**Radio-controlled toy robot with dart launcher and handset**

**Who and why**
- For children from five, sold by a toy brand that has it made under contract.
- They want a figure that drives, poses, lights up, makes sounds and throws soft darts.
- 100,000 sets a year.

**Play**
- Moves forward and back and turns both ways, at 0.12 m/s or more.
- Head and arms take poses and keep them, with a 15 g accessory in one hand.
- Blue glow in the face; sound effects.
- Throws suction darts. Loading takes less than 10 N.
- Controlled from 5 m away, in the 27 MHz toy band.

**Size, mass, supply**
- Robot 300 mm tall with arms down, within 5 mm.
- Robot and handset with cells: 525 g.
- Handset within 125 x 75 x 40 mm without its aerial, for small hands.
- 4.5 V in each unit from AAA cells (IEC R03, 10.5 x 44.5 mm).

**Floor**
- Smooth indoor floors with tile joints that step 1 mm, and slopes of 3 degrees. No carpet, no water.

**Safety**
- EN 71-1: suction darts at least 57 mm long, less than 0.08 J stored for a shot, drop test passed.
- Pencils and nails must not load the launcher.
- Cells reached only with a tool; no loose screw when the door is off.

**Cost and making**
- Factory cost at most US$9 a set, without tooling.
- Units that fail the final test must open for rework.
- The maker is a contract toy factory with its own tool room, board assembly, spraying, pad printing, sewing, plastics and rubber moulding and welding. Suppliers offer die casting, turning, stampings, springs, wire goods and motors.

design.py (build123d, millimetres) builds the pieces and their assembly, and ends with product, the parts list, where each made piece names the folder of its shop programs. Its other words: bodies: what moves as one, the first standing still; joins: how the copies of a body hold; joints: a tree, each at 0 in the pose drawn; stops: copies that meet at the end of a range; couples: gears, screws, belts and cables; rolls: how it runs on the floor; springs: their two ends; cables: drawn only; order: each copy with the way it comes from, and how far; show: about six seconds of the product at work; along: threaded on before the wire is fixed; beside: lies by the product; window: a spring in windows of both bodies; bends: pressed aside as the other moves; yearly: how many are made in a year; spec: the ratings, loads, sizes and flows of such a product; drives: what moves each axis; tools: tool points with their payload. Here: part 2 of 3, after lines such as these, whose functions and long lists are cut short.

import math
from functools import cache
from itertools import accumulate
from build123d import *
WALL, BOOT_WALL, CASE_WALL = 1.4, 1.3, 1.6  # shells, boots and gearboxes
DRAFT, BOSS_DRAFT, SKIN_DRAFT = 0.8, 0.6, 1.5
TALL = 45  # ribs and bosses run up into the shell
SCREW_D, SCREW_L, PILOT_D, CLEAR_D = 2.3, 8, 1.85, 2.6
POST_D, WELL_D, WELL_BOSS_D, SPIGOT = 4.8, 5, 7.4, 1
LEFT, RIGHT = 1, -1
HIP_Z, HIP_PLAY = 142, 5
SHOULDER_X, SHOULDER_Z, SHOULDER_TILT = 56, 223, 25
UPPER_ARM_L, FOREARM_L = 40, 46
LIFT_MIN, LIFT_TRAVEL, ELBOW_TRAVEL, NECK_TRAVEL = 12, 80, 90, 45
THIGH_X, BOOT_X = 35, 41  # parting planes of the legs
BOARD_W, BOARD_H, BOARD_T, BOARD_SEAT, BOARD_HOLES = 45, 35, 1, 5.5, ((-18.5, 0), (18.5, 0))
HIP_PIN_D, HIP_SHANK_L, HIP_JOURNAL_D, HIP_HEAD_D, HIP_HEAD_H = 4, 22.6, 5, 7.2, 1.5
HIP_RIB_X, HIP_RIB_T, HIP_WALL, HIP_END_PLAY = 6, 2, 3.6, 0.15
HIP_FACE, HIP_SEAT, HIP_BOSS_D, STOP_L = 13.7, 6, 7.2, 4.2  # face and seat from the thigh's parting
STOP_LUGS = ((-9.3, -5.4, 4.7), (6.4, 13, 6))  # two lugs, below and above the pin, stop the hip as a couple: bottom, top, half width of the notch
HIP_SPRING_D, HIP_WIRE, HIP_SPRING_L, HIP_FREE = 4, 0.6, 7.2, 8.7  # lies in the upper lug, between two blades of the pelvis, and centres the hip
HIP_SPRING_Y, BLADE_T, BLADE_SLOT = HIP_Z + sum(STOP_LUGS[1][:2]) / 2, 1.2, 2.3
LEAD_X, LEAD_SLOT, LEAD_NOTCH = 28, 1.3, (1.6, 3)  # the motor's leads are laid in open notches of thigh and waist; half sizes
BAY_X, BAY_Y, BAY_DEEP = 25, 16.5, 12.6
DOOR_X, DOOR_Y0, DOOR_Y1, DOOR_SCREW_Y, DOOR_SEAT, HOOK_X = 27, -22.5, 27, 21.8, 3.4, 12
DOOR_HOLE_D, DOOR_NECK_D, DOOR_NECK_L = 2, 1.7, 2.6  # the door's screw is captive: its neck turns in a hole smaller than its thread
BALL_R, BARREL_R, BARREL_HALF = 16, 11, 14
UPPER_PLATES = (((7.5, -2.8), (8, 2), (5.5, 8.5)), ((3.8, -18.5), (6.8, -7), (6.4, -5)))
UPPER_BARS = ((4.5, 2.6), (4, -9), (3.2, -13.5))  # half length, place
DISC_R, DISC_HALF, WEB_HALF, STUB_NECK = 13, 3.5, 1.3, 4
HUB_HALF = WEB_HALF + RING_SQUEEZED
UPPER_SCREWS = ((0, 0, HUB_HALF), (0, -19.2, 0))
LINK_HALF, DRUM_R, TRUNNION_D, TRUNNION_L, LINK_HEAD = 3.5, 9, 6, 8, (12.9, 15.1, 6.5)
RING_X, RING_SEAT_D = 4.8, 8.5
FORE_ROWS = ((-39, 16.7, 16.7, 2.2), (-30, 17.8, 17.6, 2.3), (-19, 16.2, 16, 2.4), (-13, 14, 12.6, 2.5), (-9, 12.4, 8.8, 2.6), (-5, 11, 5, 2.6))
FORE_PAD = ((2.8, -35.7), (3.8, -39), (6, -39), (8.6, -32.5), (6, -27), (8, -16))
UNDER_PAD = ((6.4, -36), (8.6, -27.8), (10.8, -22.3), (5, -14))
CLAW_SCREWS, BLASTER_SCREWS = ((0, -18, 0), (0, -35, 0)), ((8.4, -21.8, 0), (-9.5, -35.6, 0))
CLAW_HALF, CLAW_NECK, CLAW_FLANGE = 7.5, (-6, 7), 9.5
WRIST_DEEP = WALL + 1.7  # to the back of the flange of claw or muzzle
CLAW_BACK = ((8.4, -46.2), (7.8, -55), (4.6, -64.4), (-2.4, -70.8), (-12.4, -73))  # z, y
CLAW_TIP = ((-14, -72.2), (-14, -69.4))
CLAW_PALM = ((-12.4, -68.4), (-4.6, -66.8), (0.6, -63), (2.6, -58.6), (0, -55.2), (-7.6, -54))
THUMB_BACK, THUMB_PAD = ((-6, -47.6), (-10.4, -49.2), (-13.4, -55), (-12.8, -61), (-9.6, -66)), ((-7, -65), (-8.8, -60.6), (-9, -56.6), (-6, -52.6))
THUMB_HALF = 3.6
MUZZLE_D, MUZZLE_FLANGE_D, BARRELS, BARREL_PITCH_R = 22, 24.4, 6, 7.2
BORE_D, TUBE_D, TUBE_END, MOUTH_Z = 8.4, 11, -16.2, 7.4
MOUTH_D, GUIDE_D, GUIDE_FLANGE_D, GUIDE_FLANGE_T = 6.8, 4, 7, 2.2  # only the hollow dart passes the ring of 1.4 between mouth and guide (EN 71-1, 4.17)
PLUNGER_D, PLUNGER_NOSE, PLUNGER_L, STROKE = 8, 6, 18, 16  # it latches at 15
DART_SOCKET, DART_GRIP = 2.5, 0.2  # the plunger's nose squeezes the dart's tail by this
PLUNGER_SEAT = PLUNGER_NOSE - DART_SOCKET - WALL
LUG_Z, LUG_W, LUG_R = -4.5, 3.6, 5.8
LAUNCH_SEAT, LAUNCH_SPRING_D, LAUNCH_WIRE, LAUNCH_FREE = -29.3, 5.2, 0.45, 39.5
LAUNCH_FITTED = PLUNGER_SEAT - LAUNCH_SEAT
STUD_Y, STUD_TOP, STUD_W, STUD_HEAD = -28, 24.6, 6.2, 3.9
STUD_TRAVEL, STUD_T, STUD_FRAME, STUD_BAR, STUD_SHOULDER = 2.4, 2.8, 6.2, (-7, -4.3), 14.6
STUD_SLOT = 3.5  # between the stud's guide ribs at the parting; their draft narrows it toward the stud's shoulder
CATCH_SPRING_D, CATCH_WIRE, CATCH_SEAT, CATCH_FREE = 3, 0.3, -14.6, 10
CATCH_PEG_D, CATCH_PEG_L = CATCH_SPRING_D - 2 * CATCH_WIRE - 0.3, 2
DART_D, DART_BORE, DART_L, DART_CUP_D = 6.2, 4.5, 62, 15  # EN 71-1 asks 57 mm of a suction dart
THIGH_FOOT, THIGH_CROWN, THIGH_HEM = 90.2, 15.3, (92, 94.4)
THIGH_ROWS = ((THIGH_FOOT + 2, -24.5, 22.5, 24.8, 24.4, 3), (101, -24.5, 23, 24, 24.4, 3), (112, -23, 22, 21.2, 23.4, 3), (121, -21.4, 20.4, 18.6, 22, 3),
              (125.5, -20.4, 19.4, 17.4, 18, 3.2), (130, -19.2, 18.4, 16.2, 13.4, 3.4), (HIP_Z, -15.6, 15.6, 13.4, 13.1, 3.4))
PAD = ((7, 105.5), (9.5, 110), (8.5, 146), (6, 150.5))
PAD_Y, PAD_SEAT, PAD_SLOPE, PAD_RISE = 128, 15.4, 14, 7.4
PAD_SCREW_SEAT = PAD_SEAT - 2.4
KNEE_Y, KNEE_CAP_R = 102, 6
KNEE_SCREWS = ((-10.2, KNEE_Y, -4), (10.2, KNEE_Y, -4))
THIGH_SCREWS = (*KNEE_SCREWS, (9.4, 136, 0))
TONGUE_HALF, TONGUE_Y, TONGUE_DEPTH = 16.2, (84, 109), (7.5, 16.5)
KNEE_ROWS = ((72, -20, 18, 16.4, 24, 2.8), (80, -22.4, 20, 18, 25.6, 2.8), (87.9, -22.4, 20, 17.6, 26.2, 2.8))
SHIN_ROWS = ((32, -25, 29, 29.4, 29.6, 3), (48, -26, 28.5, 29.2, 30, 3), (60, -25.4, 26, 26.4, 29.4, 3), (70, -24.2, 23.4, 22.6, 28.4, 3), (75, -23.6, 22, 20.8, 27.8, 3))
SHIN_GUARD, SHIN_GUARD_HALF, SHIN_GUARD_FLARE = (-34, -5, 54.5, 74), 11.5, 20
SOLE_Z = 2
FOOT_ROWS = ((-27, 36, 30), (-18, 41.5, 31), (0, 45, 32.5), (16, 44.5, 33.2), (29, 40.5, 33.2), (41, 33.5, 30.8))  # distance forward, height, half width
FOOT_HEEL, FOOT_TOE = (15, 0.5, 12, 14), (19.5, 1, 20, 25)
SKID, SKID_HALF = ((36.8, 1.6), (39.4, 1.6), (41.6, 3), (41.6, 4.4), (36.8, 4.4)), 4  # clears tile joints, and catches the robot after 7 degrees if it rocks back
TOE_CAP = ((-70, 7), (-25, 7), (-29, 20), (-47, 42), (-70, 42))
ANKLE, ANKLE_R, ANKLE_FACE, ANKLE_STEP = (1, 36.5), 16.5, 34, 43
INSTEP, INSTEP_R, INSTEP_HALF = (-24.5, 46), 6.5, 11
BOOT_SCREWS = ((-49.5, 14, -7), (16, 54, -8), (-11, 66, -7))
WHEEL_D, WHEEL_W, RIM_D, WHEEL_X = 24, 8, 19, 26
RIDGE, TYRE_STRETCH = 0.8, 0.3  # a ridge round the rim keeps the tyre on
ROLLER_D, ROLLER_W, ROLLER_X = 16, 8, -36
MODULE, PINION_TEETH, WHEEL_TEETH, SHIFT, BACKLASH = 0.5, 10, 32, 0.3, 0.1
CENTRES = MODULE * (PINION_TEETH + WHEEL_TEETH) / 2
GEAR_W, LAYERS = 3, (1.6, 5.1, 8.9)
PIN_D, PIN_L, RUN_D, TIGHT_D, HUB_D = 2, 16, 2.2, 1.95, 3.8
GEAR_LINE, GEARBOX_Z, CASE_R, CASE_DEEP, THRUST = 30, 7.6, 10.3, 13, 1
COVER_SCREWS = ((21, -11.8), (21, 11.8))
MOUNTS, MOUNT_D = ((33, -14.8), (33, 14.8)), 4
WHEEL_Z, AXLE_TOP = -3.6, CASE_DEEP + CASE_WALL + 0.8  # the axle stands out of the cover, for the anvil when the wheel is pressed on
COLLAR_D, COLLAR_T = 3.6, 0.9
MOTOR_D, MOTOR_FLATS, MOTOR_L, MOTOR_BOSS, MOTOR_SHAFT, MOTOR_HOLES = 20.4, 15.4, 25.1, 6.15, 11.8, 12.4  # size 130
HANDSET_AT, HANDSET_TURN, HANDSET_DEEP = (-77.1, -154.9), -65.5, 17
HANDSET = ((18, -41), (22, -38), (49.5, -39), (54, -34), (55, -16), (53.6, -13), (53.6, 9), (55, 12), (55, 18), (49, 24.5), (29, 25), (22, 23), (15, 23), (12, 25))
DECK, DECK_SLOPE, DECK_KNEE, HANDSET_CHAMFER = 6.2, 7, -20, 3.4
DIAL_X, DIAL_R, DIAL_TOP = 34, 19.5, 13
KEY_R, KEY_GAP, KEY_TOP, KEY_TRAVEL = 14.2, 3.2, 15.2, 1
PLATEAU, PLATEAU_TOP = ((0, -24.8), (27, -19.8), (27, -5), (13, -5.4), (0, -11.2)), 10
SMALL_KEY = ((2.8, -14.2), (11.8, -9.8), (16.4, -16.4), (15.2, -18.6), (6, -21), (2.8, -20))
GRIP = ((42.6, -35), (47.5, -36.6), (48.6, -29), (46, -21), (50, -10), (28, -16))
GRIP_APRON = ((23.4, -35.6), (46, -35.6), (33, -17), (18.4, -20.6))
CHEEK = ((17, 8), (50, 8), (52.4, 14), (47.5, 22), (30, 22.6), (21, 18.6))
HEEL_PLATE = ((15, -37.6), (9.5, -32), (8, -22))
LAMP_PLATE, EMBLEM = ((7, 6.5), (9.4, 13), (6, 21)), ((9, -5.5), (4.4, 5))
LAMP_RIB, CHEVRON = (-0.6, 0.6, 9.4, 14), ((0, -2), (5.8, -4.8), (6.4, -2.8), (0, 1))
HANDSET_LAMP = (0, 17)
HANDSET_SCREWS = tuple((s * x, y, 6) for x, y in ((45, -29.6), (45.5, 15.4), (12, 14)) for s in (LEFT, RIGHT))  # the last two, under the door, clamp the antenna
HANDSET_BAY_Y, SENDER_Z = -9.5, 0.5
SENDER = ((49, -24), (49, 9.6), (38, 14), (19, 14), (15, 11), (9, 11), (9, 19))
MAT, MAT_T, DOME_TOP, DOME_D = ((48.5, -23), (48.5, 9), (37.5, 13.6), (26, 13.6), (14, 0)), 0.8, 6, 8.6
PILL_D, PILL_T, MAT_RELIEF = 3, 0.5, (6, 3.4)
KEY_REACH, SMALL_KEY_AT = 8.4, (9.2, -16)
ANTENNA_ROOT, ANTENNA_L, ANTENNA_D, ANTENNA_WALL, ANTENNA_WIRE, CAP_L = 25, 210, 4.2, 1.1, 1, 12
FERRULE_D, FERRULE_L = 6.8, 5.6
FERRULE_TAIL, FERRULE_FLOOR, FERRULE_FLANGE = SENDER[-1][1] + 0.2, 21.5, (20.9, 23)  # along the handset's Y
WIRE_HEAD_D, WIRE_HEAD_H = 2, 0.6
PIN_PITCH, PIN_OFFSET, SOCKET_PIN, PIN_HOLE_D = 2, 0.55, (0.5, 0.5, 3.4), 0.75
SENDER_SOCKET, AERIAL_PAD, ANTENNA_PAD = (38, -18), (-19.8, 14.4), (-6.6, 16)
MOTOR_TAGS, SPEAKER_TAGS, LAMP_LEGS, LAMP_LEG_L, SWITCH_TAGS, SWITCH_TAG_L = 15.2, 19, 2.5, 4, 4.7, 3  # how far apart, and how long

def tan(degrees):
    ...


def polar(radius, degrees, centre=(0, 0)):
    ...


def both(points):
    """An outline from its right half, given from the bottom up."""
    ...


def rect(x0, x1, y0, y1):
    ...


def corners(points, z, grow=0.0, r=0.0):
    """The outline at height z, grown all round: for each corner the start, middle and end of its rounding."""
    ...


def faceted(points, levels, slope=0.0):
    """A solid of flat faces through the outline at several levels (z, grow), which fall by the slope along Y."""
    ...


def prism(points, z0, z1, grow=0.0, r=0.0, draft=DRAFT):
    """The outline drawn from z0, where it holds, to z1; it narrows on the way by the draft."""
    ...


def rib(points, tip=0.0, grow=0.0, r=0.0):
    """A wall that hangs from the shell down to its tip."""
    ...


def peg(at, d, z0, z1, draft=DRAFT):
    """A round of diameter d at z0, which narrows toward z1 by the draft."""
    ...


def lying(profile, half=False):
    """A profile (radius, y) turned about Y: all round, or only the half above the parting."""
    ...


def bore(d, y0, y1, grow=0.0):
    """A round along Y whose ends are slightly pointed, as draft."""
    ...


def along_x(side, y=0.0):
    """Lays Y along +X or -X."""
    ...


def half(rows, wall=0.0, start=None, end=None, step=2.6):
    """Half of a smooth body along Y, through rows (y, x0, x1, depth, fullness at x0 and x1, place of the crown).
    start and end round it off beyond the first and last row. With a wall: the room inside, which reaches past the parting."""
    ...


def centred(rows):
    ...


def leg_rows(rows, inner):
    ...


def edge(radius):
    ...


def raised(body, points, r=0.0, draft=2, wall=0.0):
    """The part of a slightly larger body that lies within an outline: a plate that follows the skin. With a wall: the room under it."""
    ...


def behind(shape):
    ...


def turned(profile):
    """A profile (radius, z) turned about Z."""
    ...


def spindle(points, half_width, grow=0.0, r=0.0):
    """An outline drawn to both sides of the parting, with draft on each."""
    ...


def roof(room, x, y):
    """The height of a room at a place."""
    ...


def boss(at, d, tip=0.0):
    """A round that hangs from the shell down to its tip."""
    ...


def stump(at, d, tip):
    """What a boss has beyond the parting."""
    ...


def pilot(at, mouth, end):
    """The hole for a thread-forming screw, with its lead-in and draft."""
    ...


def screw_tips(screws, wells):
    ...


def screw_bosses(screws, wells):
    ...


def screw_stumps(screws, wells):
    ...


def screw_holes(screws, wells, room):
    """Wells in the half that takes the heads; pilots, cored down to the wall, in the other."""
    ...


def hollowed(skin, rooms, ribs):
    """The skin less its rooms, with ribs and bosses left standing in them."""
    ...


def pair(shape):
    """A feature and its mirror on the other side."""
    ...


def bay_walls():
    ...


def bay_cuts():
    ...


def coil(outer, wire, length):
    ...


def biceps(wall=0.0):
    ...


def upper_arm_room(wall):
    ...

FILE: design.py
def upper_arm_openings(grow=0.0):
    """The slot whose ends stop the lift, the hollow for the elbow's barrel and the notch for its link."""
    first = 180 - SHOULDER_TILT - LIFT_MIN
    last, far = first - LIFT_TRAVEL, BALL_R + 6
    slot = (polar(6, first, polar(STUB_NECK, first + 90)), polar(far, first, polar(STUB_NECK, first + 90)), polar(far + 6, (first + last) / 2),
            polar(far, last, polar(STUB_NECK, last - 90)), polar(6, last, polar(STUB_NECK, last - 90)), polar(9, (first + last) / 2))
    end = BARREL_R - UPPER_ARM_L
    return [prism(slot, -1, DISC_HALF + 0.2 + grow, grow + 0.03),
            along_x(LEFT, -UPPER_ARM_L) * bore(2 * BARREL_R + 0.6, -20, 20, grow),
            prism(rect(-LINK_HALF, LINK_HALF, end - 1, end + 2.6), LINK_HALF + 0.1 + grow, -1, grow + 0.1, 0, -DRAFT)]


@cache
def upper_arm_shell(front):
    """A half of the left upper arm. The screw through the ball draws the post home; an O-ring on either side then presses on the stub's web."""
    pivot, head = UPPER_SCREWS[0][:2], LINK_HEAD[1] + 0.2 - UPPER_ARM_L
    web = 0.6 if front else 2.6
    tie = rib(rect(-web, web, head + 0.5, UPPER_SCREWS[1][1]))
    with BuildPart() as skin:
        add(biceps())
        if front:
            add([raised(biceps(-0.9), both(plate), 1) for plate in UPPER_PLATES])
            add([raised(biceps(-1.5), rect(-w, w, y - 0.9, y + 0.9), 0.6, 1) for w, y in UPPER_BARS])
    with BuildPart() as shell:
        add(hollowed(skin.part, [upper_arm_room(WALL)], [boss(pivot, WELL_BOSS_D + 0.4, HUB_HALF), rib(rect(-20, 20, head, head + 1.4)), tie, *screw_bosses(UPPER_SCREWS[1:], not front)]))
        add(upper_arm_openings(), mode=Mode.SUBTRACT)
        if front:
            add([peg(pivot, POST_D, -HUB_HALF - SPIGOT, HUB_HALF, -BOSS_DRAFT), *screw_stumps(UPPER_SCREWS[1:], False)])
        add(screw_holes(UPPER_SCREWS, not front, biceps(WALL)), mode=Mode.SUBTRACT)
    return shell.part


def mirrored(shape, *planes):
    with BuildPart() as other:
        add(shape)
        for plane in planes:
            mirror(about=plane, mode=Mode.REPLACE)
    return other.part


def make_left_upper_arm_front():
    return upper_arm_shell(True)


def make_left_upper_arm_back():
    return mirrored(upper_arm_shell(False), Plane.XY)


def make_right_upper_arm_front():
    return mirrored(upper_arm_shell(True), Plane.YZ)


def make_right_upper_arm_back():
    return mirrored(upper_arm_shell(False), Plane.XY, Plane.YZ)


def make_elbow_link():
    """Z is the elbow's axis; the head at +Y is trapped in the upper arm."""
    foot, top, wide = LINK_HEAD
    with BuildPart() as link:
        with BuildSketch(Plane.XZ):
            Polygon((1.6, 0), (DRUM_R, 0), (DRUM_R - 0.1, LINK_HALF), (DRUM_R - 1.6, LINK_HALF), (DRUM_R - 1.8, 1), (4.8, 1), (4.6, LINK_HALF),
                    (TRUNNION_D / 2, LINK_HALF), (TRUNNION_D / 2, TRUNNION_L - 2.2), (TRUNNION_D / 2 - 0.05, TRUNNION_L - 0.4), (TRUNNION_D / 2 - 0.4, TRUNNION_L), (1.7, TRUNNION_L), align=None)
            mirror(about=Plane.XZ)
        revolve(axis=Axis.Z)
        add(spindle(both(((LINK_HALF - 1.6, 3.6), (LINK_HALF, 6.2), (LINK_HALF, foot), (wide, foot), (wide, top))), LINK_HALF - 0.05))
        coring = prism(rect(-1.2, 1.2, 5.4, foot), 1, 6, 0, 0.5, -DRAFT)
        add([coring, behind(coring)], mode=Mode.SUBTRACT)
    return link.part


# ================================================================ Forearms

def gauntlet(wall=0.0):
    return half(centred(FORE_ROWS), wall, (FOREARM_L + FORE_ROWS[0][0], 5.6, 5.6, 5.6), None, 2)


def barrel(wall=0.0):
    r, x = BARREL_R - wall, BARREL_HALF - wall
    side = ((0, x + 0.3), (r - 1, x - 0.2), (r, x - 1.2))
    return along_x(LEFT) * lying([(a, -b) for a, b in side] + list(side[::-1]), half=not wall)


def forearm_openings(front, blaster, grow=0.0):
    """The slot whose ends stop the elbow, and the hole at the wrist."""
    wide = LINK_HALF + 0.2
    slot = prism(rect(-wide, wide, -LINK_HALF if front else 0, BARREL_R + 2), BARREL_R + 2 if front else LINK_HALF + grow, -1, grow, 0, -DRAFT * (1 - 0.3 * front))
    if blaster:
        return [slot, bore(MUZZLE_D + 0.3, -FOREARM_L - 2, WALL + 0.8 - FOREARM_L, grow)]
    high = (CLAW_NECK[1] if front else -CLAW_NECK[0]) + 0.1
    return [slot, prism(rect(-CLAW_HALF, CLAW_HALF, -FOREARM_L - 2, WALL + 0.8 - FOREARM_L), high + grow, -1, grow + 0.1, 0, -DRAFT)]


def stud_hole(grow=0.0):
    return prism(rect(-STUD_W / 2, STUD_W / 2, STUD_Y - STUD_HEAD / 2, STUD_Y + STUD_HEAD / 2), 20, -1, 0.12 + grow, 1.5, -0.55)


def forearm_shell(front, blaster):
    wrist, cheek, screws = WRIST_DEEP + 0.2 - FOREARM_L, RING_X + 2.6, BLASTER_SCREWS if blaster else CLAW_SCREWS
    wells = front != blaster
    ribs = [rib(rect(-cheek, cheek, -7, BARREL_R + 1)), rib(rect(-20, 20, wrist, wrist + 1.4)), *screw_bosses(screws, wells)]
    seats = [along_x(LEFT) * bore(d, -x, x) for d, x in ((2 * DRUM_R + 0.6, LINK_HALF + 0.15), (RING_SEAT_D, RING_X + 0.95), (TRUNNION_D + 0.25, TRUNNION_L + 0.5))]
    if blaster:
        seat, stop = -FOREARM_L - LAUNCH_SEAT, STROKE + PLUNGER_L - PLUNGER_NOSE - FOREARM_L
        guide = STUD_SLOT / 2
        ribs += [rib(rect(-7.8, 7.8, STUD_Y + s * (guide + 0.7) - 0.7, STUD_Y + s * (guide + 0.7) + 0.7)) for s in (-1, 1)]
        tail = seat + GUIDE_FLANGE_T + 0.05
        ribs += [rib(rect(-4.6, 4.6, stop, seat - 0.1)), rib(rect(-4.6, 4.6, tail, tail + WALL))]  # the guide's flange lies between these
        ribs += pair(rib(rect(STUD_FRAME + 0.3, 7.8, STUD_Y - guide - 0.5, STUD_Y + guide + 0.5)))
        ribs += [rib(rect(-7, 7, STUD_Y - guide - 0.5, STUD_Y + guide + 0.5), STUD_SHOULDER if front else -CATCH_SEAT)]
        if not front:
            ribs += pair(rib(rect(CATCH_SPRING_D / 2 + 0.3, CATCH_SPRING_D / 2 + 1.7, STUD_Y - guide - 0.5, STUD_Y + guide + 0.5), STUD_TRAVEL - STUD_BAR[0]))
        seats += [bore(TUBE_D + 0.15, STUD_Y - 4.5, STUD_Y - 1), bore(BORE_D + 0.1, STUD_Y + 1, STUD_Y + 4.5), bore(LAUNCH_SPRING_D + 0.5, stop - 1, seat + 0.5), bore(GUIDE_D + 0.15, tail - 0.5, tail + 2),
                  prism(rect(-LUG_W / 2, LUG_W / 2, STUD_Y - 4.6, STUD_Y + 4.6), LUG_R + 0.7, 2, 0.25, 0, -DRAFT), bore(MUZZLE_D - 4, wrist - 0.5, wrist + 2.2)]
    with BuildPart() as skin:
        add(gauntlet())
        add(barrel())
        add(raised(gauntlet(-1.2), both(FORE_PAD if front else UNDER_PAD), 1))
    with BuildPart() as shell:
        add(hollowed(skin.part, [gauntlet(WALL), barrel(WALL)], ribs))
        for cut in seats + forearm_openings(front, blaster):
            add(cut, mode=Mode.SUBTRACT)
        if not wells:
            add(screw_stumps(screws, False))
        add(screw_holes(screws, wells, gauntlet(WALL)), mode=Mode.SUBTRACT)
        if front and blaster:
            add(stud_hole(), mode=Mode.SUBTRACT)
        if not front:
            mirror(about=Plane.XY, mode=Mode.REPLACE)
    return shell.part


def make_claw_forearm_front():
    return forearm_shell(True, False)


def make_claw_forearm_back():
    return forearm_shell(False, False)


def make_blaster_forearm_front():
    return forearm_shell(True, True)


def make_blaster_forearm_back():
    return forearm_shell(False, True)


def claw_coring(grow=0.0):
    """The hollow of the palm, which a slide forms from the wrist."""
    mouth = rect(CLAW_NECK[0] + 1.2, CLAW_NECK[1] - 1.2, -CLAW_HALF + WALL, CLAW_HALF - WALL)
    return Rot(90, 0, 0) * prism(mouth, FOREARM_L - 40, FOREARM_L + 6.8 + grow, 36 * tan(DRAFT) + grow)


def curved(runs, levels):
    """A solid through an outline at several levels (z, grow). Each run of points is one curve; lines join the runs."""
    points, wires = [p for run in runs for p in run], []
    for level in levels:
        ring = iter(c[0] for c in corners(points, *level))
        curves = [[next(ring) for _ in run] for run in runs]
        wires.append(Wire([e for run, after in zip(curves, curves[1:] + curves[:1]) for e in (*([Edge.make_spline(run)] if run[1:] else []), Edge.make_line(run[-1], after[0]))]))
    return Solid.make_loft(wires, True)


def make_claw():
    """X is the forearm's front, Z runs across the hand."""
    inside, back, root = WALL + 0.2 - FOREARM_L, WRIST_DEEP - FOREARM_L, CLAW_BACK[0][1]
    low, high = CLAW_NECK
    neck = ((low, root - 1), (high, root - 1), (high, inside), (CLAW_FLANGE, inside), (CLAW_FLANGE, back), (-CLAW_FLANGE, back), (-CLAW_FLANGE, inside), (low, inside))
    with BuildPart() as claw:
        add(curved((CLAW_BACK[::-1], [(CLAW_PALM[-1][0], root)], CLAW_PALM[::-1], CLAW_TIP[1:], CLAW_TIP[:1]),
                   ((0, 0), (CLAW_HALF - 0.8, -0.12), (CLAW_HALF + 0.3, -1))))
        add(prism(neck, 0, CLAW_HALF))
        add(curved((THUMB_PAD, THUMB_BACK), ((0, 0), (THUMB_HALF - 0.7, -0.1), (THUMB_HALF, -0.7))))
        mirror(about=Plane.XY)
        add(claw_coring(), mode=Mode.SUBTRACT)
    return claw.part


# ================================================================ Blaster

def make_muzzle():
    r, inner, back = MUZZLE_D / 2, -WALL - 0.3, -WRIST_DEEP
    with BuildPart() as muzzle:
        with BuildSketch(Plane.XZ):
            Polygon((BORE_D / 2, PLUNGER_NOSE + 0.2), (MOUTH_D / 2, PLUNGER_NOSE + 0.2), (MOUTH_D / 2, MOUTH_Z - 0.3), (MOUTH_D / 2 + 0.3, MOUTH_Z),
                    (TUBE_D / 2 - 0.1, MOUTH_Z), (TUBE_D / 2, 4), (r - 2, 3.6), (r - 0.2, 1.8), (r, inner),
                    (MUZZLE_FLANGE_D / 2 - 0.05, inner), (MUZZLE_FLANGE_D / 2, back), (r - 1.5, back), (r - 1.7, 1), (r - 2.8, 2), (TUBE_D / 2 + 0.2, 2.2),
                    (TUBE_D / 2, TUBE_END), (BORE_D / 2 + 0.2, TUBE_END), align=None)
        revolve(axis=Axis.Z)
        with PolarLocations(BARREL_PITCH_R, BARRELS, 90):
            add(turned(((0, 2.6), (2.1, 2.6), (1.95, 9), (1.45, 9.6), (1.35, 12.5), (0.5, 12.5), (0.5, 10.5), (0, 10.5))))
        add(prism(rect(-LUG_W / 2 - 0.15, LUG_W / 2 + 0.15, TUBE_D / 2 - 0.6, LUG_R + 0.5), TUBE_END, 2.6, draft=-BOSS_DRAFT))  # key
        add(prism(rect(-LUG_W / 2, LUG_W / 2, -LUG_R - 1, -3), LUG_Z, TUBE_END - 1, 0.2, 0, -BOSS_DRAFT), mode=Mode.SUBTRACT)  # slot for the plunger's lug
    return muzzle.part


def make_plunger():
    """A sleeve that runs on the dart guide, behind the muzzle's lip."""
    r, tail, eye, socket = PLUNGER_D / 2, PLUNGER_NOSE - PLUNGER_L, GUIDE_D / 2 + 0.12, DART_D / 2
    with BuildPart() as plunger:
        with BuildSketch(Plane.XZ):
            Polygon((eye, PLUNGER_SEAT), (r - 1.25, PLUNGER_SEAT), (r - 1.05, tail), (r - 0.1, tail), (r, LUG_Z), (r - 0.1, PLUNGER_NOSE), (socket + 0.1, PLUNGER_NOSE),
                    (socket - DART_GRIP / 2, PLUNGER_NOSE - DART_SOCKET), (eye, PLUNGER_NOSE - DART_SOCKET), align=None)
        revolve(axis=Axis.Z)
        with BuildSketch(Plane.YZ):
            Polygon((-LUG_R, LUG_Z), (-LUG_R + 0.05, LUG_Z - 0.6), (0.7 - r, LUG_Z - 4.8), (0.7 - r, LUG_Z), align=None)  # its ramp pushes the catch aside
        extrude(amount=LUG_W / 2, both=True)
    return plunger.part


def make_dart_guide():
    """The fixed pin in the bore, along -Y from the launch spring's seat."""
    r, flange, tip, end = GUIDE_D / 2, GUIDE_FLANGE_D / 2, LAUNCH_SEAT - MOUTH_Z, GUIDE_FLANGE_T + WALL + 0.5
    with BuildPart() as guide:
        with BuildSketch():
            Polygon((0, tip), (r - 0.4, tip + 0.1), (r, tip + 0.6), (r, 0), (flange, 0.04), (flange, GUIDE_FLANGE_T - 0.04), (r, GUIDE_FLANGE_T), (r, end - 0.1), (0, end), align=None)
        revolve(axis=Axis.Y)
    return guide.part


def make_release_stud():
    """Y is the way it stands out of the forearm. The bar under its window is the catch."""
    low, bar = STUD_BAR
    r, tip = CATCH_PEG_D / 2, low - CATCH_PEG_L
    with BuildPart() as stud:
        with BuildSketch():
            Polygon(*rect(-STUD_FRAME, STUD_FRAME, low, STUD_SHOULDER), align=None)
            with Locations((0, bar)):
                RectangleRounded(PLUNGER_D + 0.6, STUD_SHOULDER - bar - 3.2, 0.6, align=(Align.CENTER, Align.MIN), mode=Mode.SUBTRACT)
        extrude(amount=STUD_T / 2, both=True)
        with BuildSketch(Plane.XZ.offset(-STUD_TOP)):
            RectangleRounded(STUD_W, STUD_HEAD, 1.6)
        extrude(amount=STUD_TOP - STUD_SHOULDER)
        chamfer(stud.faces().sort_by(Axis.Y)[-1].edges(), 0.5)
        add([Solid.make_cylinder(1.6, 6, Plane((s * (STUD_W / 2 + 0.9), STUD_TOP - 3.2, -3))) for s in (-1, 1)], mode=Mode.SUBTRACT)  # waist under the head
        add(lying(((0, tip), (r - 0.3, tip), (r, tip + 0.5), (r, low), (0, low))))  # peg for the spring
    return stud.part


def make_launch_spring():
    return coil(LAUNCH_SPRING_D, LAUNCH_WIRE, LAUNCH_FITTED)


def make_catch_spring():
    return coil(CATCH_SPRING_D, CATCH_WIRE, STUD_BAR[0] - CATCH_SEAT)


def make_dart():
    r, hollow, cup = DART_D / 2, DART_BORE / 2, DART_CUP_D / 2
    taper = (DART_L - 6) * tan(0.55)
    with BuildPart() as dart:
        with BuildSketch(Plane.XZ):
            Polygon((hollow, 0), (r, 0), (r + taper, DART_L - 6), (cup, DART_L - 0.8), (cup - 0.1, DART_L), (cup - 0.8, DART_L), (2.4, DART_L - 3.6), (0, DART_L - 4),
                    (0, DART_L - 6.5), (hollow - taper, DART_L - 6.5), align=None)
        revolve(axis=Axis.Z)
    return dart.part


# ================================================================ Thighs

def thigh(inner, wall=0.0):
    return half(leg_rows(THIGH_ROWS, inner), wall, edge(2), (THIGH_CROWN, 11.5, 11.5, 2 if inner else 5), 2.2)


def under_pad(lift=0.0):
    """All that lies under the sloping seat of the thigh pad."""
    return Pos(0, PAD_Y, PAD_SEAT + lift) * Rot(-PAD_SLOPE, 0, 0) * Solid.make_box(120, 160, 60, Plane((-60, -80, -60)))


def pad_pocket(grow=0.0):
    return prism(both(PAD), 0, TALL, 0.05 + grow, 0, -BOSS_DRAFT) - under_pad(-grow)


def thigh_openings(inner, grow=0.0):
    """The notch for the boot's tongue, and in the inner shell the slot for the motor's leads."""
    high, top = TONGUE_DEPTH[inner] + (THIGH_X - BOOT_X) * (1 if inner else -1) + 0.2, HIP_Z + THIGH_CROWN
    tongue = prism(rect(-TONGUE_HALF, TONGUE_HALF, THIGH_FOOT - 2, THIGH_FOOT + 3), high + grow, -1, 0.1 + grow, 0, -DRAFT)
    leads = prism(rect(-LEAD_SLOT, LEAD_SLOT, top - 3, top + 2), THIGH_X - LEAD_X + LEAD_SLOT + grow, -1, grow, 0, -DRAFT)
    return [tongue, leads] if inner else [tongue]


def hip_spring_pocket():
    """The spring's window in the upper lug, with a lead-in, and the slot through which the blades of the pelvis reach it."""
    long, high, tip = HIP_SPRING_L / 2, HIP_SPRING_D / 2 + 0.1, HIP_FACE + STOP_L
    window = faceted(rect(-long, long, -high, high), ((HIP_FACE, 0), (tip - 0.5, 0.04), (tip + 0.1, 0.35)))
    slot = prism(rect(-2 * long, 2 * long, -BLADE_SLOT / 2, BLADE_SLOT / 2), HIP_FACE, tip + 1, draft=-BOSS_DRAFT)
    return [Pos(0, HIP_SPRING_Y) * cut for cut in (window, slot)]


@cache
def thigh_shell(inner):
    hip, pad, face = (0, HIP_Z), (0, PAD_Y), STOP_LUGS[1][2] + 0.6
    lugs = [both([(wide / math.cos(math.radians(HIP_PLAY)) - abs(arm) * tan(HIP_PLAY), HIP_Z + arm) for arm in arms]) for *arms, wide in STOP_LUGS]
    with BuildPart() as skin:
        add(thigh(inner))
        add(thigh(inner, -1.2) & peg((0, KNEE_Y - 3), 2 * KNEE_CAP_R, 12, 36, 3))  # false knee pivot
        add(raised(thigh(inner, -0.6), rect(-30, 30, *THIGH_HEM), draft=1))
        if inner:
            add(prism(rect(-face, face, HIP_Z + STOP_LUGS[0][0] - 0.8, HIP_Z + STOP_LUGS[1][1] + 0.5), HIP_FACE, 8, 0, 1, -2))
            add([prism(lug, HIP_FACE + STOP_L, HIP_FACE - 1, -0.03, 0, -BOSS_DRAFT) for lug in lugs])
        else:
            add(prism(both(PAD), 4, TALL, 0, 0, BOSS_DRAFT) & under_pad())
    stays = [rib(rect(x - 0.6, x + 0.6, THIGH_FOOT, y + 12), TONGUE_DEPTH[inner] + THIGH_X - BOOT_X + 1) for x, y, _ in KNEE_SCREWS]  # the knee's bosses carry the boot
    ribs = [boss(hip, HIP_BOSS_D, HIP_SEAT), *(stays if inner else [pad_pocket(WALL), boss(pad, 6.4, PAD_SCREW_SEAT)])]
    with BuildPart() as shell:
        add(hollowed(skin.part, [thigh(inner, WALL)], ribs + screw_bosses(THIGH_SCREWS, inner)))
        add(thigh_openings(inner), mode=Mode.SUBTRACT)
        if inner:
            add([peg(hip, HIP_PIN_D - 0.04, 0, TALL, 0), *hip_spring_pocket()], mode=Mode.SUBTRACT)
        else:
            add([pad_pocket(), peg(pad, CLEAR_D, 0, TALL, 0)], mode=Mode.SUBTRACT)
            add(peg(hip, HIP_PIN_D + 0.25, HIP_SEAT - 1, HIP_SHANK_L - HIP_FACE + 0.7, BOSS_DRAFT), mode=Mode.SUBTRACT)  # carries the end of the hip pin
        add(screw_stumps(THIGH_SCREWS, inner))
        add(screw_holes(KNEE_SCREWS, inner, thigh(inner, WALL)), mode=Mode.SUBTRACT)
        add(screw_holes(THIGH_SCREWS[2:], inner, under_pad(-WALL)), mode=Mode.SUBTRACT)
    return shell.part


def make_left_thigh_outer():
    return thigh_shell(False)


def make_left_thigh_inner():
    return mirrored(thigh_shell(True), Plane.XY)


def make_right_thigh_outer():
    return mirrored(thigh_shell(False), Plane.XY)


def make_right_thigh_inner():
    return thigh_shell(True)


def pad_body(wall=0.0):
    """The pad stands on a sloping seat; its edge is bevelled."""
    seat, top = PAD_SEAT + PAD_Y * tan(PAD_SLOPE), PAD_RISE - wall
    return faceted(both(PAD), ((seat - bool(wall), -wall), (seat + top - 1.2 + wall / 2, -wall - 0.15), (seat + top, -1.2 - wall * 0.6)), PAD_SLOPE)


def make_thigh_pad():
    with BuildPart() as pad:
        add(hollowed(pad_body(), [pad_body(WALL)], [boss((0, PAD_Y), POST_D)]))
        add(pilot((0, PAD_Y), PAD_SEAT - 0.6, PAD_SEAT + PAD_RISE - 1.3), mode=Mode.SUBTRACT)
    return pad.part


# ================================================================ Boots

def foot(wall=0.0):
    rows = tuple((y, SOLE_Z, top, wide, 4.5, 2.7, 0.22) for y, top, wide in FOOT_ROWS)
    return Rot(0, 0, 90) * half(rows, wall, FOOT_HEEL, FOOT_TOE, 3.4)


def shin(inner, wall=0.0):
    return half(leg_rows(SHIN_ROWS, inner), wall, edge(3), edge(2.4), 2.2)


def ankle_cap(wall=0.0):
    base, rim = -1 if wall > 0 else 0, ANKLE_R - wall
    return Pos(*ANKLE) * turned(((0, base), (rim + 1, base), (rim, ANKLE_FACE - 3 - wall / 2), (rim - 3.5 + wall / 2, ANKLE_FACE - wall), (0, ANKLE_FACE - wall)))


def shin_guard(inner):
    """A plate that widens toward the knee."""
    edge_z = SHIN_GUARD_HALF - SHIN_GUARD[2] * tan(SHIN_GUARD_FLARE)
    return shin(inner, -0.9) & faceted(rect(*SHIN_GUARD), ((edge_z - 24, 0.8), (edge_z, -0.4)), -SHIN_GUARD_FLARE)


def boot_bodies(inner, wall=0.0):
    """Foot, shin, knee, ankle cap, instep roll, the tongue that the thigh's screws pass, and the toe cap."""
    base = -1 if wall else 0
    return [foot(wall), shin(inner, wall), half(leg_rows(KNEE_ROWS, inner), wall, None, edge(2), 1.8), ankle_cap(wall),
            peg(INSTEP, 2 * (INSTEP_R - wall), base, INSTEP_HALF - wall, 3),
            prism(rect(-TONGUE_HALF, TONGUE_HALF, *TONGUE_Y), base, TONGUE_DEPTH[inner] - wall, -wall, 2.5), raised(foot(wall - 0.9), TOE_CAP, 2, wall=wall)]


def on_gear_line(s, t):
    """A place on the gearbox, in the boot."""
    return polar(t, 90 - GEAR_LINE, polar(s, 180 - GEAR_LINE, (WHEEL_X, WHEEL_D / 2)))


def boot_openings(inner, grow=0.0):
    """Windows in the sole for drive and roller, and the way for the motor's leads."""
    drive = GEARBOX_Z + AXLE_TOP + 0.55 if inner else WHEEL_W / 2 + 1
    return [prism(rect(WHEEL_X - 10.2, WHEEL_X + 10.2, -1, SOLE_Z + 4.4), drive + grow, -1, grow, 0, -DRAFT),
            prism(rect(ROLLER_X - 7.6, ROLLER_X + 7.6, -1, SOLE_Z + 3), ROLLER_W / 2 + 0.2 + grow, -1, grow, 0, -DRAFT),
            bore(6, TONGUE_Y[1] - 3, TONGUE_Y[1] + 1, grow)]


@cache
def boot_shell(inner):
    roller, roller_tip = (ROLLER_X, ROLLER_D / 2), ROLLER_W / 2 + 0.4
    mounts, mount_tip = [on_gear_line(*at) for at in MOUNTS], GEARBOX_Z if inner else CASE_WALL - GEARBOX_Z
    with BuildPart() as skin:
        for body in boot_bodies(inner):
            add(body)
        add(prism(SKID, 0, SKID_HALF, 0, 0.6))
        add(shin_guard(inner))
        add(raised(ankle_cap(-0.6), rect(-20, 20, ANKLE_STEP, 60), draft=1))
    ribs = [peg(roller, 4, roller_tip, TALL, -0.55), rib(rect(ROLLER_X - 0.6, ROLLER_X + 0.6, 0, ROLLER_D / 2 - 1.4), roller_tip + 0.5),
            *(boss(at, MOUNT_D + 2.6, mount_tip) for at in mounts), *screw_bosses(BOOT_SCREWS, inner)]
    with BuildPart() as shell:
        add(hollowed(skin.part, boot_bodies(inner, BOOT_WALL), ribs))
        add(boot_openings(inner), mode=Mode.SUBTRACT)
        add(screw_stumps(BOOT_SCREWS, True) if inner else [stump(at, MOUNT_D + 2.6, mount_tip) for at in mounts])
        add([peg(at, MOUNT_D + 0.2, mount_tip - 1, max(roof(body, *at) for body in mount_rooms(inner, at)) - 1, 0.55) for at in mounts], mode=Mode.SUBTRACT)
        add(peg(roller, PIN_D, 0, PIN_L / 2 + 0.2, 0), mode=Mode.SUBTRACT)
        add([peg((x, y), (WELL_BOSS_D if inner else POST_D) + 0.45, 0, TALL, 0) for x, y, _ in KNEE_SCREWS], mode=Mode.SUBTRACT)
        add([hole for screw, room in zip(BOOT_SCREWS, (foot(BOOT_WALL), shin(inner, BOOT_WALL), shin(inner, BOOT_WALL))) for hole in screw_holes([screw], inner, room)], mode=Mode.SUBTRACT)
    return shell.part


def mount_rooms(inner, at):
    return [foot(BOOT_WALL)] if at[1] < ANKLE[1] - ANKLE_R else [ankle_cap(BOOT_WALL)]


def make_left_boot_outer():
    return boot_shell(False)


def make_left_boot_inner():
    return mirrored(boot_shell(True), Plane.XY)


def make_right_boot_outer():
    return mirrored(boot_shell(False), Plane.XY)


def make_right_boot_inner():
    return boot_shell(True)

def headed_pin(profile):
    with BuildPart() as pin:
        with BuildSketch(Plane.XZ):
            Polygon(*profile, align=None)
        revolve(axis=Axis.Z)
    return pin.part


def hip_pin_profile():
    """Z is 0 on the shoulder."""
    shank, journal, head = HIP_PIN_D / 2, HIP_JOURNAL_D / 2, HIP_HEAD_D / 2
    under = THIGH_X - HIP_FACE - (HIP_RIB_X - HIP_RIB_T / 2 - HIP_END_PLAY)
    top = under + HIP_HEAD_H
    return ((0, -HIP_SHANK_L), (shank - 0.3, -HIP_SHANK_L), (shank, 0.3 - HIP_SHANK_L), (shank, 0), (journal, 0), (journal, under),
            (head - 0.4, under), (head, under + 0.4), (head, top - 0.3), (head - 0.3, top), (0, top))


def make_hip_pin():
    """Its knurl is pressed into the inner thigh shell up to the shoulder, and its end lies in the outer one; its head lies behind the rib of the pelvis."""
    return headed_pin(hip_pin_profile())


def make_hip_spring():
    return coil(HIP_SPRING_D, HIP_WIRE, HIP_SPRING_L)


# ================================================================ Gearboxes

def toothed(teeth, shift, z0, z1):
    """An involute gear of 20 degrees. A pinion has a gap on X, a wheel a tooth."""
    pitch = MODULE * teeth / 2
    base, root = pitch * math.cos(math.radians(20)), pitch + MODULE * (shift - 1.25)
    tip = pitch + MODULE * (1 + shift - 0.1 * (shift > 0))
    involute = lambda r: math.sqrt(max((r / base) ** 2 - 1, 0)) - math.acos(min(base / r, 1))
    wide = lambda r: math.degrees((MODULE * (math.pi / 2 + 2 * shift * tan(20)) - BACKLASH / 2) / (2 * pitch) + involute(pitch) - involute(r))
    radii, edges = [base + (tip - base) * k / 4 for k in range(5)], []
    for k in range(teeth):
        a, gap = (k + 0.5 * (shift > 0)) * 360 / teeth, 360 / teeth
        up, down = ([Vector(*polar(r, a + s * wide(r)), z0) for r in radii] for s in (-1, 1))
        edges += [Edge.make_spline(up), Edge.make_line(up[-1], down[-1]), Edge.make_spline(down[::-1]),
                  Edge.make_three_point_arc(down[0], Vector(*polar(root, a + gap / 2), z0), Vector(*polar(base, a + gap - wide(base)), z0))]
    return Solid.extrude(Face(Wire(edges)), (0, 0, z1 - z0))


def gear(layer, hub, bore_d, pinion):
    """A wheel with a thin web, and a pinion that reaches into the next layer."""
    z = LAYERS[layer]
    with BuildPart() as body:
        add(toothed(WHEEL_TEETH, -SHIFT, z, z + GEAR_W))
        add(turned(((3.3, z + 1.4), (5.8, z + 1.4), (5.9, z - 1), (3.2, z - 1))), mode=Mode.SUBTRACT)
        add(peg((0, 0), HUB_D, z, hub[0], 0.6))
        add(toothed(PINION_TEETH, SHIFT, z + GEAR_W, hub[1]) if pinion else peg((0, 0), HUB_D, z + GEAR_W, hub[1], 0))
        Hole(bore_d / 2, 30)
    return body.part


def make_first_gear():
    return gear(0, (THRUST + 0.1, LAYERS[1] + GEAR_W + 0.4), RUN_D, True)


def make_second_gear():
    return gear(1, (LAYERS[1] - 0.3, CASE_DEEP - 0.8), RUN_D, True)


def make_axle_gear():
    with BuildPart() as wheel:
        add(gear(2, (LAYERS[1], CASE_DEEP - 0.8), TIGHT_D, False))
        add(peg((0, 0), TIGHT_D + 0.3, LAYERS[1], LAYERS[1] + 0.5, 30), mode=Mode.SUBTRACT)  # lead-in for the axle
    return wheel.part


def make_motor_pinion():
    with BuildPart() as pinion:
        add(toothed(PINION_TEETH, SHIFT, LAYERS[0] - 0.5, LAYERS[0] + GEAR_W + 1.5))
        Hole(TIGHT_D / 2, 30)
    return pinion.part


def gear_case(z0, z1, grow=0.0, draft=DRAFT):
    with BuildPart() as case:
        with BuildSketch(Plane.XY.offset(z0)):
            with Locations((1.5 * CENTRES, 0)):
                SlotCenterToCenter(3 * CENTRES, 2 * (CASE_R + grow))
        extrude(amount=z1 - z0, taper=draft)
    return case.part


def gear_pins():
    return [(k * CENTRES, 0) for k in (1, 2)]


def make_gearbox_frame():
    with BuildPart() as frame:
        with BuildSketch():
            with Locations((1.5 * CENTRES, 0)):
                SlotCenterToCenter(3 * CENTRES, 2 * CASE_R)
            for (x, y), d in ((COVER_SCREWS[1], 6), (MOUNTS[1], 7)):
                with Locations((x, 0)):
                    SlotCenterToCenter(2 * y, d, rotation=90)
        extrude(amount=-CASE_WALL)
        add(gear_case(0, THRUST, -1.35, 3) - gear_case(0, THRUST, -2.4, 0))  # locates the cover
        for at in [(0, 0), *gear_pins()]:
            add([peg(at, 4.6, 0, THRUST), peg(at, 4.4, -CASE_WALL, -2 * CASE_WALL - 0.2)])
        add(peg(gear_pins()[0], HUB_D + 0.1, THRUST, LAYERS[1] - 0.5, BOSS_DRAFT))  # lifts the second gear over the first
        add(peg((0, 0), HUB_D + 0.1, THRUST, LAYERS[1] - COLLAR_T - 0.1, BOSS_DRAFT))  # carries the axle's collar
        add([peg(at, MOUNT_D, z0, z1, 1) for at in MOUNTS for z0, z1 in ((0, 4), (-CASE_WALL, -CASE_WALL - 4))])
        add([peg(at, PIN_D, LAYERS[1], CASE_DEEP + 0.9 - PIN_L, 0) for at in gear_pins()], mode=Mode.SUBTRACT)
        Hole(RUN_D / 2, 9)
        add([peg(at, 1.5, -CASE_WALL, z, -1) for at in MOUNTS for z in (-CASE_WALL - 5, 5)], mode=Mode.SUBTRACT)
        with Locations(*COVER_SCREWS):
            Hole(CLEAR_D / 2, 9)
        with Locations((3 * CENTRES, 0)):
            Hole(MOTOR_BOSS / 2 + 0.05, 9)
            with GridLocations(0, MOTOR_HOLES, 1, 2):
                Hole(1.1, 9)
                Cylinder(2.3, THRUST, align=(Align.CENTER, Align.CENTER, Align.MIN), mode=Mode.SUBTRACT)  # room for the screws' heads
    return frame.part


def make_gearbox_cover():
    top = CASE_DEEP + CASE_WALL
    with BuildPart() as cover:
        add(gear_case(0, top, 0.1, BOSS_DRAFT))
        add([peg(at, POST_D + 0.4, 0, 9.6, BOSS_DRAFT) for at in COVER_SCREWS])
        add(gear_case(0, CASE_DEEP, -1.2, BOSS_DRAFT), mode=Mode.SUBTRACT)
        add([peg(at, 4.4, tip, CASE_DEEP, -DRAFT) for at, tip in zip([(0, 0), *gear_pins()], (CASE_DEEP - 0.6, CASE_DEEP - 0.6, LAYERS[1] + GEAR_W + 0.6))])
        add([peg(at, 4.4, top, top + 0.7, 5) for at in gear_pins()])
        add([peg(at, PIN_D, 0, CASE_DEEP + 1.1, 0) for at in gear_pins()], mode=Mode.SUBTRACT)
        add([pilot(at, 0, 8.2) for at in COVER_SCREWS], mode=Mode.SUBTRACT)
        Hole(RUN_D / 2, 30)
    return cover.part


def make_pin():
    with BuildPart() as pin:
        Cylinder(PIN_D / 2, PIN_L, align=(Align.CENTER, Align.CENTER, Align.MIN))
        chamfer(pin.edges().filter_by(GeomType.CIRCLE), 0.3)
    return pin.part


def axle_profile():
    """Z is 0 on the face of the collar, against which the gear is pressed."""
    r, collar, top, end = PIN_D / 2, COLLAR_D / 2, AXLE_TOP - LAYERS[1], WHEEL_Z - WHEEL_W - LAYERS[1]
    return ((0, end), (r - 0.3, end), (r, end + 0.3), (r, -COLLAR_T), (collar - 0.2, -COLLAR_T), (collar, 0.2 - COLLAR_T),
            (collar, -0.2), (collar - 0.2, 0), (r, 0), (r, top - 0.3), (r - 0.3, top), (0, top))


def make_axle():
    return headed_pin(axle_profile())


def make_wheel():
    r, w = RIM_D / 2, WHEEL_W / 2
    with BuildPart() as wheel:
        with BuildSketch(Plane.XZ):
            Polygon((TIGHT_D / 2, 0), (r + RIDGE, 0), (r + RIDGE - 0.05, RIDGE - 0.2), (r, RIDGE), (r - 0.05, w - 0.4), (r - 0.4, w), (r - 1.3, w), (r - 1.45, CASE_WALL / 2),
                    (2.5, CASE_WALL / 2), (2.4, w), (TIGHT_D / 2 + 0.3, w), (TIGHT_D / 2, w - 0.4), align=None)
            mirror(about=Plane.XZ)
        revolve(axis=Axis.Z)
    return wheel.part


def make_tyre():
    r, w = RIM_D / 2 - TYRE_STRETCH, WHEEL_W / 2
    with BuildPart() as tyre:
        with BuildSketch(Plane.XZ) as section:
            Polygon((r + RIDGE, 0), (WHEEL_D / 2, 0), (WHEEL_D / 2 - 0.1, w), (r, w), (r, RIDGE + 0.2), (r + RIDGE, RIDGE - 0.1), align=None)
            fillet(section.vertices().group_by(Axis.Y)[-1].sort_by(Axis.X)[-1], 0.8)
            mirror(about=Plane.XZ)
        revolve(axis=Axis.Z)
    return tyre.part


def make_roller():
    r, w = ROLLER_D / 2, ROLLER_W / 2
    with BuildPart() as roller:
        with BuildSketch(Plane.XZ):
            Polygon((RUN_D / 2, 0), (r, 0), (r - 0.05, w - 1), (r - 0.5, w - 0.5), (r - 1.5, w - 0.5), (r - 1.6, 0.8), (2.5, 0.8), (2.4, w), (RUN_D / 2, w), align=None)
            mirror(about=Plane.XZ)
        revolve(axis=Axis.Z)
    return roller.part


# ================================================================ Handset

def under_deck(lift=0.0):
    """All that lies under the top, which slopes down toward the near edge."""
    section = ((-60, -30), (60, -30), (60, DECK + lift), (DECK_KNEE, DECK + lift), (-60, DECK + lift - (60 + DECK_KNEE) * tan(DECK_SLOPE)))
    return Solid.extrude(Face(Wire.make_polygon([(-70, y, z) for y, z in section])), (140, 0, 0))


def facet(points, rise, wall=0.0):
    """A bevelled plate on the top, or the room under it."""
    return prism(points, 1, 12, 0.85 - wall, 0, 9) & under_deck(rise - wall)


def handset_top_bodies(wall=0.0):
    base, r, top = -1 if wall else 0, DIAL_R - wall, DIAL_TOP - wall
    dial = turned(((0, base), (r, base), (r - 0.9, top - 1.2 + wall / 2), (r - 2.4 + wall / 2, top), (0, top)))
    return [prism(both(HANDSET), base, 12, -wall + 0.1 * bool(wall), 1.2, 5) & under_deck(-wall), Pos(DIAL_X, 0) * dial, Pos(-DIAL_X, 0) * dial,
            prism(both(PLATEAU), base, PLATEAU_TOP - wall, 0.4 - wall, 0, 3), *pair(facet(GRIP, 2.2, wall)), *pair(facet(GRIP_APRON, 1.1, wall)), *pair(facet(CHEEK, 2, wall))]


def half_moon(grow, z0, z1, draft=0.0):
    """The outline of a dial's key, on the +Y side of the dial's centre."""
    with BuildPart() as moon:
        with BuildSketch(Plane.XY.offset(z0)) as outline:
            Circle(KEY_R + grow)
            split(bisect_by=Plane.XZ.offset(grow - KEY_GAP), keep=Keep.BOTTOM)
            fillet(outline.vertices(), max(1.4 + grow, 0.6))
        extrude(amount=z1 - z0, taper=draft)
    return moon.part


def dial_keys():
    """Forward and back on the left dial, left and right on the other."""
    return [Pos(x, 0) * Rot(0, 0, a) for x, a in ((-DIAL_X, 0), (-DIAL_X, 180), (DIAL_X, 90), (DIAL_X, 270))]


def key_places():
    """Where the six keys press on the mat."""
    return [tuple(round(v, 3) for v in (key * Pos(0, KEY_REACH)).position)[:2] for key in dial_keys()] + [(s * SMALL_KEY_AT[0], SMALL_KEY_AT[1]) for s in (RIGHT, LEFT)]


def antenna_seat(grow=0.0):
    """The half holes in wall and rib that clamp the ferrule."""
    return bore(FERRULE_D, FERRULE_TAIL - 0.4, ANTENNA_ROOT + 1, grow)


def antenna_rib():
    return rib(rect(-6, 6, FERRULE_TAIL + 0.1, FERRULE_FLANGE[0] - 0.15))


def sender_posts():
    return [(-DIAL_X, 0), (DIAL_X, 0)]


def make_handset_top():
    board = SENDER_Z + BOARD_T
    with BuildPart() as skin:
        for body in handset_top_bodies():
            add(body)
        for outline, rise in ((HEEL_PLATE, 1.5), (LAMP_PLATE, 2), (EMBLEM, 0.6)):
            add(facet(both(outline), rise))
        add([prism(outline, DECK, DECK + rise, 0.2, 0, 9) for outline, rise in ((rect(*LAMP_RIB), 2.5), (both(CHEVRON), 1.1))])
    with BuildPart() as shell:
        add(hollowed(skin.part, handset_top_bodies(WALL), [antenna_rib(), *screw_bosses(HANDSET_SCREWS, False), *(boss(at, POST_D, board) for at in sender_posts())]))
        add(screw_stumps(HANDSET_SCREWS, False))
        add([pilot(at, tip, DECK - 0.9) for at, _, tip in screw_tips(HANDSET_SCREWS, False)], mode=Mode.SUBTRACT)
        add([pilot(at, board, DIAL_TOP - WALL) for at in sender_posts()], mode=Mode.SUBTRACT)
        add([key * half_moon(0.25, DIAL_TOP - 2, DIAL_TOP + 1) for key in dial_keys()], mode=Mode.SUBTRACT)
        add(pair(prism(SMALL_KEY, PLATEAU_TOP - 2, PLATEAU_TOP + 1, 0.3, 0.8)), mode=Mode.SUBTRACT)
        add([peg(HANDSET_LAMP, 3.3, 3, 12, 0), antenna_seat()], mode=Mode.SUBTRACT)
    return shell.part


def handset_tray(wall=0.0):
    knee, floor = HANDSET_DEEP - HANDSET_CHAMFER - wall / 2, HANDSET_DEEP - wall
    side = -wall - knee * tan(4)
    levels = ((-1 if wall else 0, -wall), (knee, side), (floor, side - (floor - knee) * 0.5))
    return faceted(both(HANDSET), levels)


def make_handset_bottom():
    bay = Pos(0, HANDSET_BAY_Y, HANDSET_DEEP)
    rib_foot = rib(rect(-6.6, 6.6, HANDSET_BAY_Y + DOOR_Y1 - 1, ANTENNA_ROOT), HANDSET_DEEP - 2 * WALL - 0.2)
    with BuildPart() as shell:
        add(hollowed(handset_tray(), [handset_tray(WALL)], [*(bay * wall for wall in bay_walls()), antenna_rib(), rib_foot, *screw_bosses(HANDSET_SCREWS, True)]))
        add(prism(rect(-14, 14, SMALL_KEY_AT[1] - 0.6, SMALL_KEY_AT[1] + 0.6), -SENDER_Z, HANDSET_DEEP - BAY_DEEP - WALL, draft=-DRAFT))  # props the board under the middle keys
        add([bay * cut for cut in bay_cuts()], mode=Mode.SUBTRACT)
        add([*screw_holes(HANDSET_SCREWS, True, None), antenna_seat()], mode=Mode.SUBTRACT)
        mirror(about=Plane.XY, mode=Mode.REPLACE)
    return shell.part


def make_dial_key():
    under = DIAL_TOP - WALL
    with BuildPart() as key:
        add(half_moon(0, under, KEY_TOP, 1))
        chamfer(key.faces().sort_by(Axis.Z)[-1].edges(), 0.9)
        add(split(half_moon(1.2, under - 1.1, under), Plane.XZ.offset(-KEY_GAP), Keep.BOTTOM, mode=Mode.PRIVATE))  # flange
        add(half_moon(-1.4, under - 1.2, KEY_TOP - WALL, 1), mode=Mode.SUBTRACT)
        add(peg((0, KEY_REACH), 3.2, DOME_TOP, KEY_TOP - WALL, -DRAFT))
        add(prism([polar(2.2, a, (0, KEY_REACH)) for a in (90, 210, 330)], KEY_TOP - 0.3, KEY_TOP + 1, draft=-10), mode=Mode.SUBTRACT)  # arrow under the thumb
    return key.part


def make_right_small_key():
    under = PLATEAU_TOP - WALL
    with BuildPart() as key:
        add(prism(SMALL_KEY, under, PLATEAU_TOP + 1.6, 0, 0.8, 2))
        add(prism(SMALL_KEY, under, under - 1, 0.9, 0.8, 2))  # flange
        add(prism(SMALL_KEY, under - 1.1, PLATEAU_TOP, -1.3, 0.8, 1), mode=Mode.SUBTRACT)
        add(peg(SMALL_KEY_AT, 3.2, DOME_TOP, PLATEAU_TOP, -DRAFT))
    return key.part


def make_left_small_key():
    return mirrored(make_right_small_key(), Plane.YZ)


def dome(wall):
    """A key's dome on the mat; with a wall, the room under it, in which its carbon pill hangs."""
    r, top = DOME_D / 2, DOME_TOP - SENDER_Z - BOARD_T
    if wall:
        return turned(((0, -1), (r - wall, -1), (r - wall, MAT_T), (1.9, 2.4), (1.7, 2.4), (1.6, KEY_TRAVEL + PILL_T), (0, KEY_TRAVEL + PILL_T)))
    return turned(((0, MAT_T), (r + 0.2, MAT_T), (2.5, 2.7), (2.3, top), (0, top)))


def sender_pins():
    """The middle between the pins of the socket under the sender."""
    return (SENDER_SOCKET[0], SENDER_SOCKET[1] - PIN_OFFSET)


def make_key_mat():
    with BuildPart() as mat:
        with BuildSketch() as outline:
            Polygon(*both(MAT), align=None)
            fillet(outline.vertices(), 2)
            with Locations(sender_pins()):
                SlotOverall(*MAT_RELIEF, mode=Mode.SUBTRACT)  # clears the pins and their solder
        extrude(amount=MAT_T)
        with Locations(*key_places()):
            add(dome(0))
            add(dome(0.6), mode=Mode.SUBTRACT)
        with Locations(*sender_posts()):
            Hole(POST_D / 2 + 0.05, 9)
    return mat.part


def make_sender_board():
    with BuildPart() as board:
        with BuildSketch() as outline:
            Polygon(*both(SENDER), align=None)
            fillet(outline.vertices(), 1.5)
            with Locations(*sender_posts()):
                Circle(CLEAR_D / 2, mode=Mode.SUBTRACT)
            with Locations(HANDSET_LAMP), GridLocations(2.54, 0, 2, 1):
                Circle(0.45, mode=Mode.SUBTRACT)
            with Locations(sender_pins()), GridLocations(PIN_PITCH, 0, 2, 1):
                Circle(PIN_HOLE_D / 2, mode=Mode.SUBTRACT)
        extrude(amount=BOARD_T)
    return board.part


def antenna_lengths():
    """Start and length of the wire, and of its sleeve."""
    tip, head = ANTENNA_ROOT + ANTENNA_L - WALL, FERRULE_TAIL + 0.1
    return (head, tip - 3 - head), (FERRULE_FLOOR, tip - FERRULE_FLOOR)


def make_antenna_wire():
    """Its head is trapped between the ferrule and the board's edge, and takes a soft lead."""
    with BuildPart() as wire:
        Cylinder(WIRE_HEAD_D / 2, WIRE_HEAD_H, align=(Align.CENTER, Align.CENTER, Align.MIN))
        Cylinder(ANTENNA_WIRE / 2, antenna_lengths()[0][1], align=(Align.CENTER, Align.CENTER, Align.MIN))
    return wire.part


def make_antenna_sleeve():
    return coil(ANTENNA_D, ANTENNA_WALL, antenna_lengths()[1][1])


def make_antenna_ferrule():
    """The shells clamp it on both sides of its flange, in the wall and in a rib. Z is 0 on the outside of the wall."""
    r, grip, hole, recess = FERRULE_D / 2, ANTENNA_D / 2, ANTENNA_WIRE / 2 + 0.1, WIRE_HEAD_D / 2 + 0.3
    tail, floor, back, front = (y - ANTENNA_ROOT for y in (FERRULE_TAIL, FERRULE_FLOOR, *FERRULE_FLANGE))
    with BuildPart() as ferrule:
        with BuildSketch(Plane.XZ):
            Polygon((hole, tail + WIRE_HEAD_H + 0.15), (recess, tail + WIRE_HEAD_H + 0.15), (recess, tail), (r, tail), (r, back), (r + 0.8, back), (r + 0.75, front), (r, front),
                    (r - 0.1, FERRULE_L - 0.5), (r - 0.5, FERRULE_L), (grip + 0.25, FERRULE_L), (grip - 0.05, floor + 4.5), (grip - 0.05, floor), (hole, floor), align=None)
        revolve(axis=Axis.Z)
    return ferrule.part


def make_antenna_cap():
    r = ANTENNA_D / 2
    with BuildPart() as cap:
        with BuildSketch(Plane.XZ) as section:
            Polygon((r + 0.1, WALL - CAP_L), (r + 1, WALL - CAP_L), (r + 0.85, WALL), (0, WALL), (0, 0), (r - 0.12, 0), (r - 0.02, WALL - CAP_L + 1), align=None)
            fillet([v for v in section.vertices() if v.X > r and v.Y > 1], 1)
        revolve(axis=Axis.Z)
    return cap.part


# ================================================================ Bought parts

def pan_screw(d, length, head_d, head_h, point):
    with BuildPart() as screw:
        with BuildSketch(Plane.XZ):
            Polygon((0, -length), (d / 2 - point / 2, -length), (d / 2, point - length), (d / 2, 0), (head_d / 2, 0), (head_d / 2, 0.58 * head_h), (head_d / 3, head_h), (0, head_h), align=None)
        revolve(axis=Axis.Z)
        with Locations((0, 0, head_h)), PolarLocations(0, 2, 0, 180):
            Box(0.55 * head_d, 0.5, head_h, mode=Mode.SUBTRACT)
    return screw.part


def make_screw():
    return pan_screw(SCREW_D, SCREW_L, 4.4, 1.9, 1.8)


def make_door_screw():
    with BuildPart() as screw:
        add(pan_screw(SCREW_D, SCREW_L, 4.4, 1.9, 0.5))
        with BuildSketch():
            Circle(SCREW_D)
            Circle(DOOR_NECK_D / 2, mode=Mode.SUBTRACT)
        extrude(amount=-DOOR_NECK_L, mode=Mode.SUBTRACT)
    return screw.part


def make_carbon_pill():
    with BuildPart() as pill:
        Cylinder(PILL_D / 2, PILL_T, align=(Align.CENTER, Align.CENTER, Align.MIN))
    return pill.part


def make_motor_screw():
    return pan_screw(2, 4, 4, 1.6, 0.3)


def make_motor():
    with BuildPart() as motor:
        with BuildSketch():
            Circle(MOTOR_D / 2)
            Rectangle(MOTOR_FLATS, MOTOR_D + 1, mode=Mode.INTERSECT)
        extrude(amount=-MOTOR_L)
        add([peg((0, 0), MOTOR_BOSS, 0, 1.6, 0), peg((0, 0), MOTOR_BOSS, -MOTOR_L, -MOTOR_L - 2.1, 0)])
        with Locations((0, 0, -MOTOR_L)), GridLocations(0, MOTOR_TAGS, 1, 2):
            Box(2, 0.4, 2, align=(Align.CENTER, Align.CENTER, Align.MAX))  # solder tags
        add([peg((0, s * MOTOR_HOLES / 2), 2, 0, -3.4, 0) for s in (-1, 1)], mode=Mode.SUBTRACT)
        add(peg((0, 0), PIN_D + 0.06, 2, -MOTOR_L, 0), mode=Mode.SUBTRACT)
    return motor.part
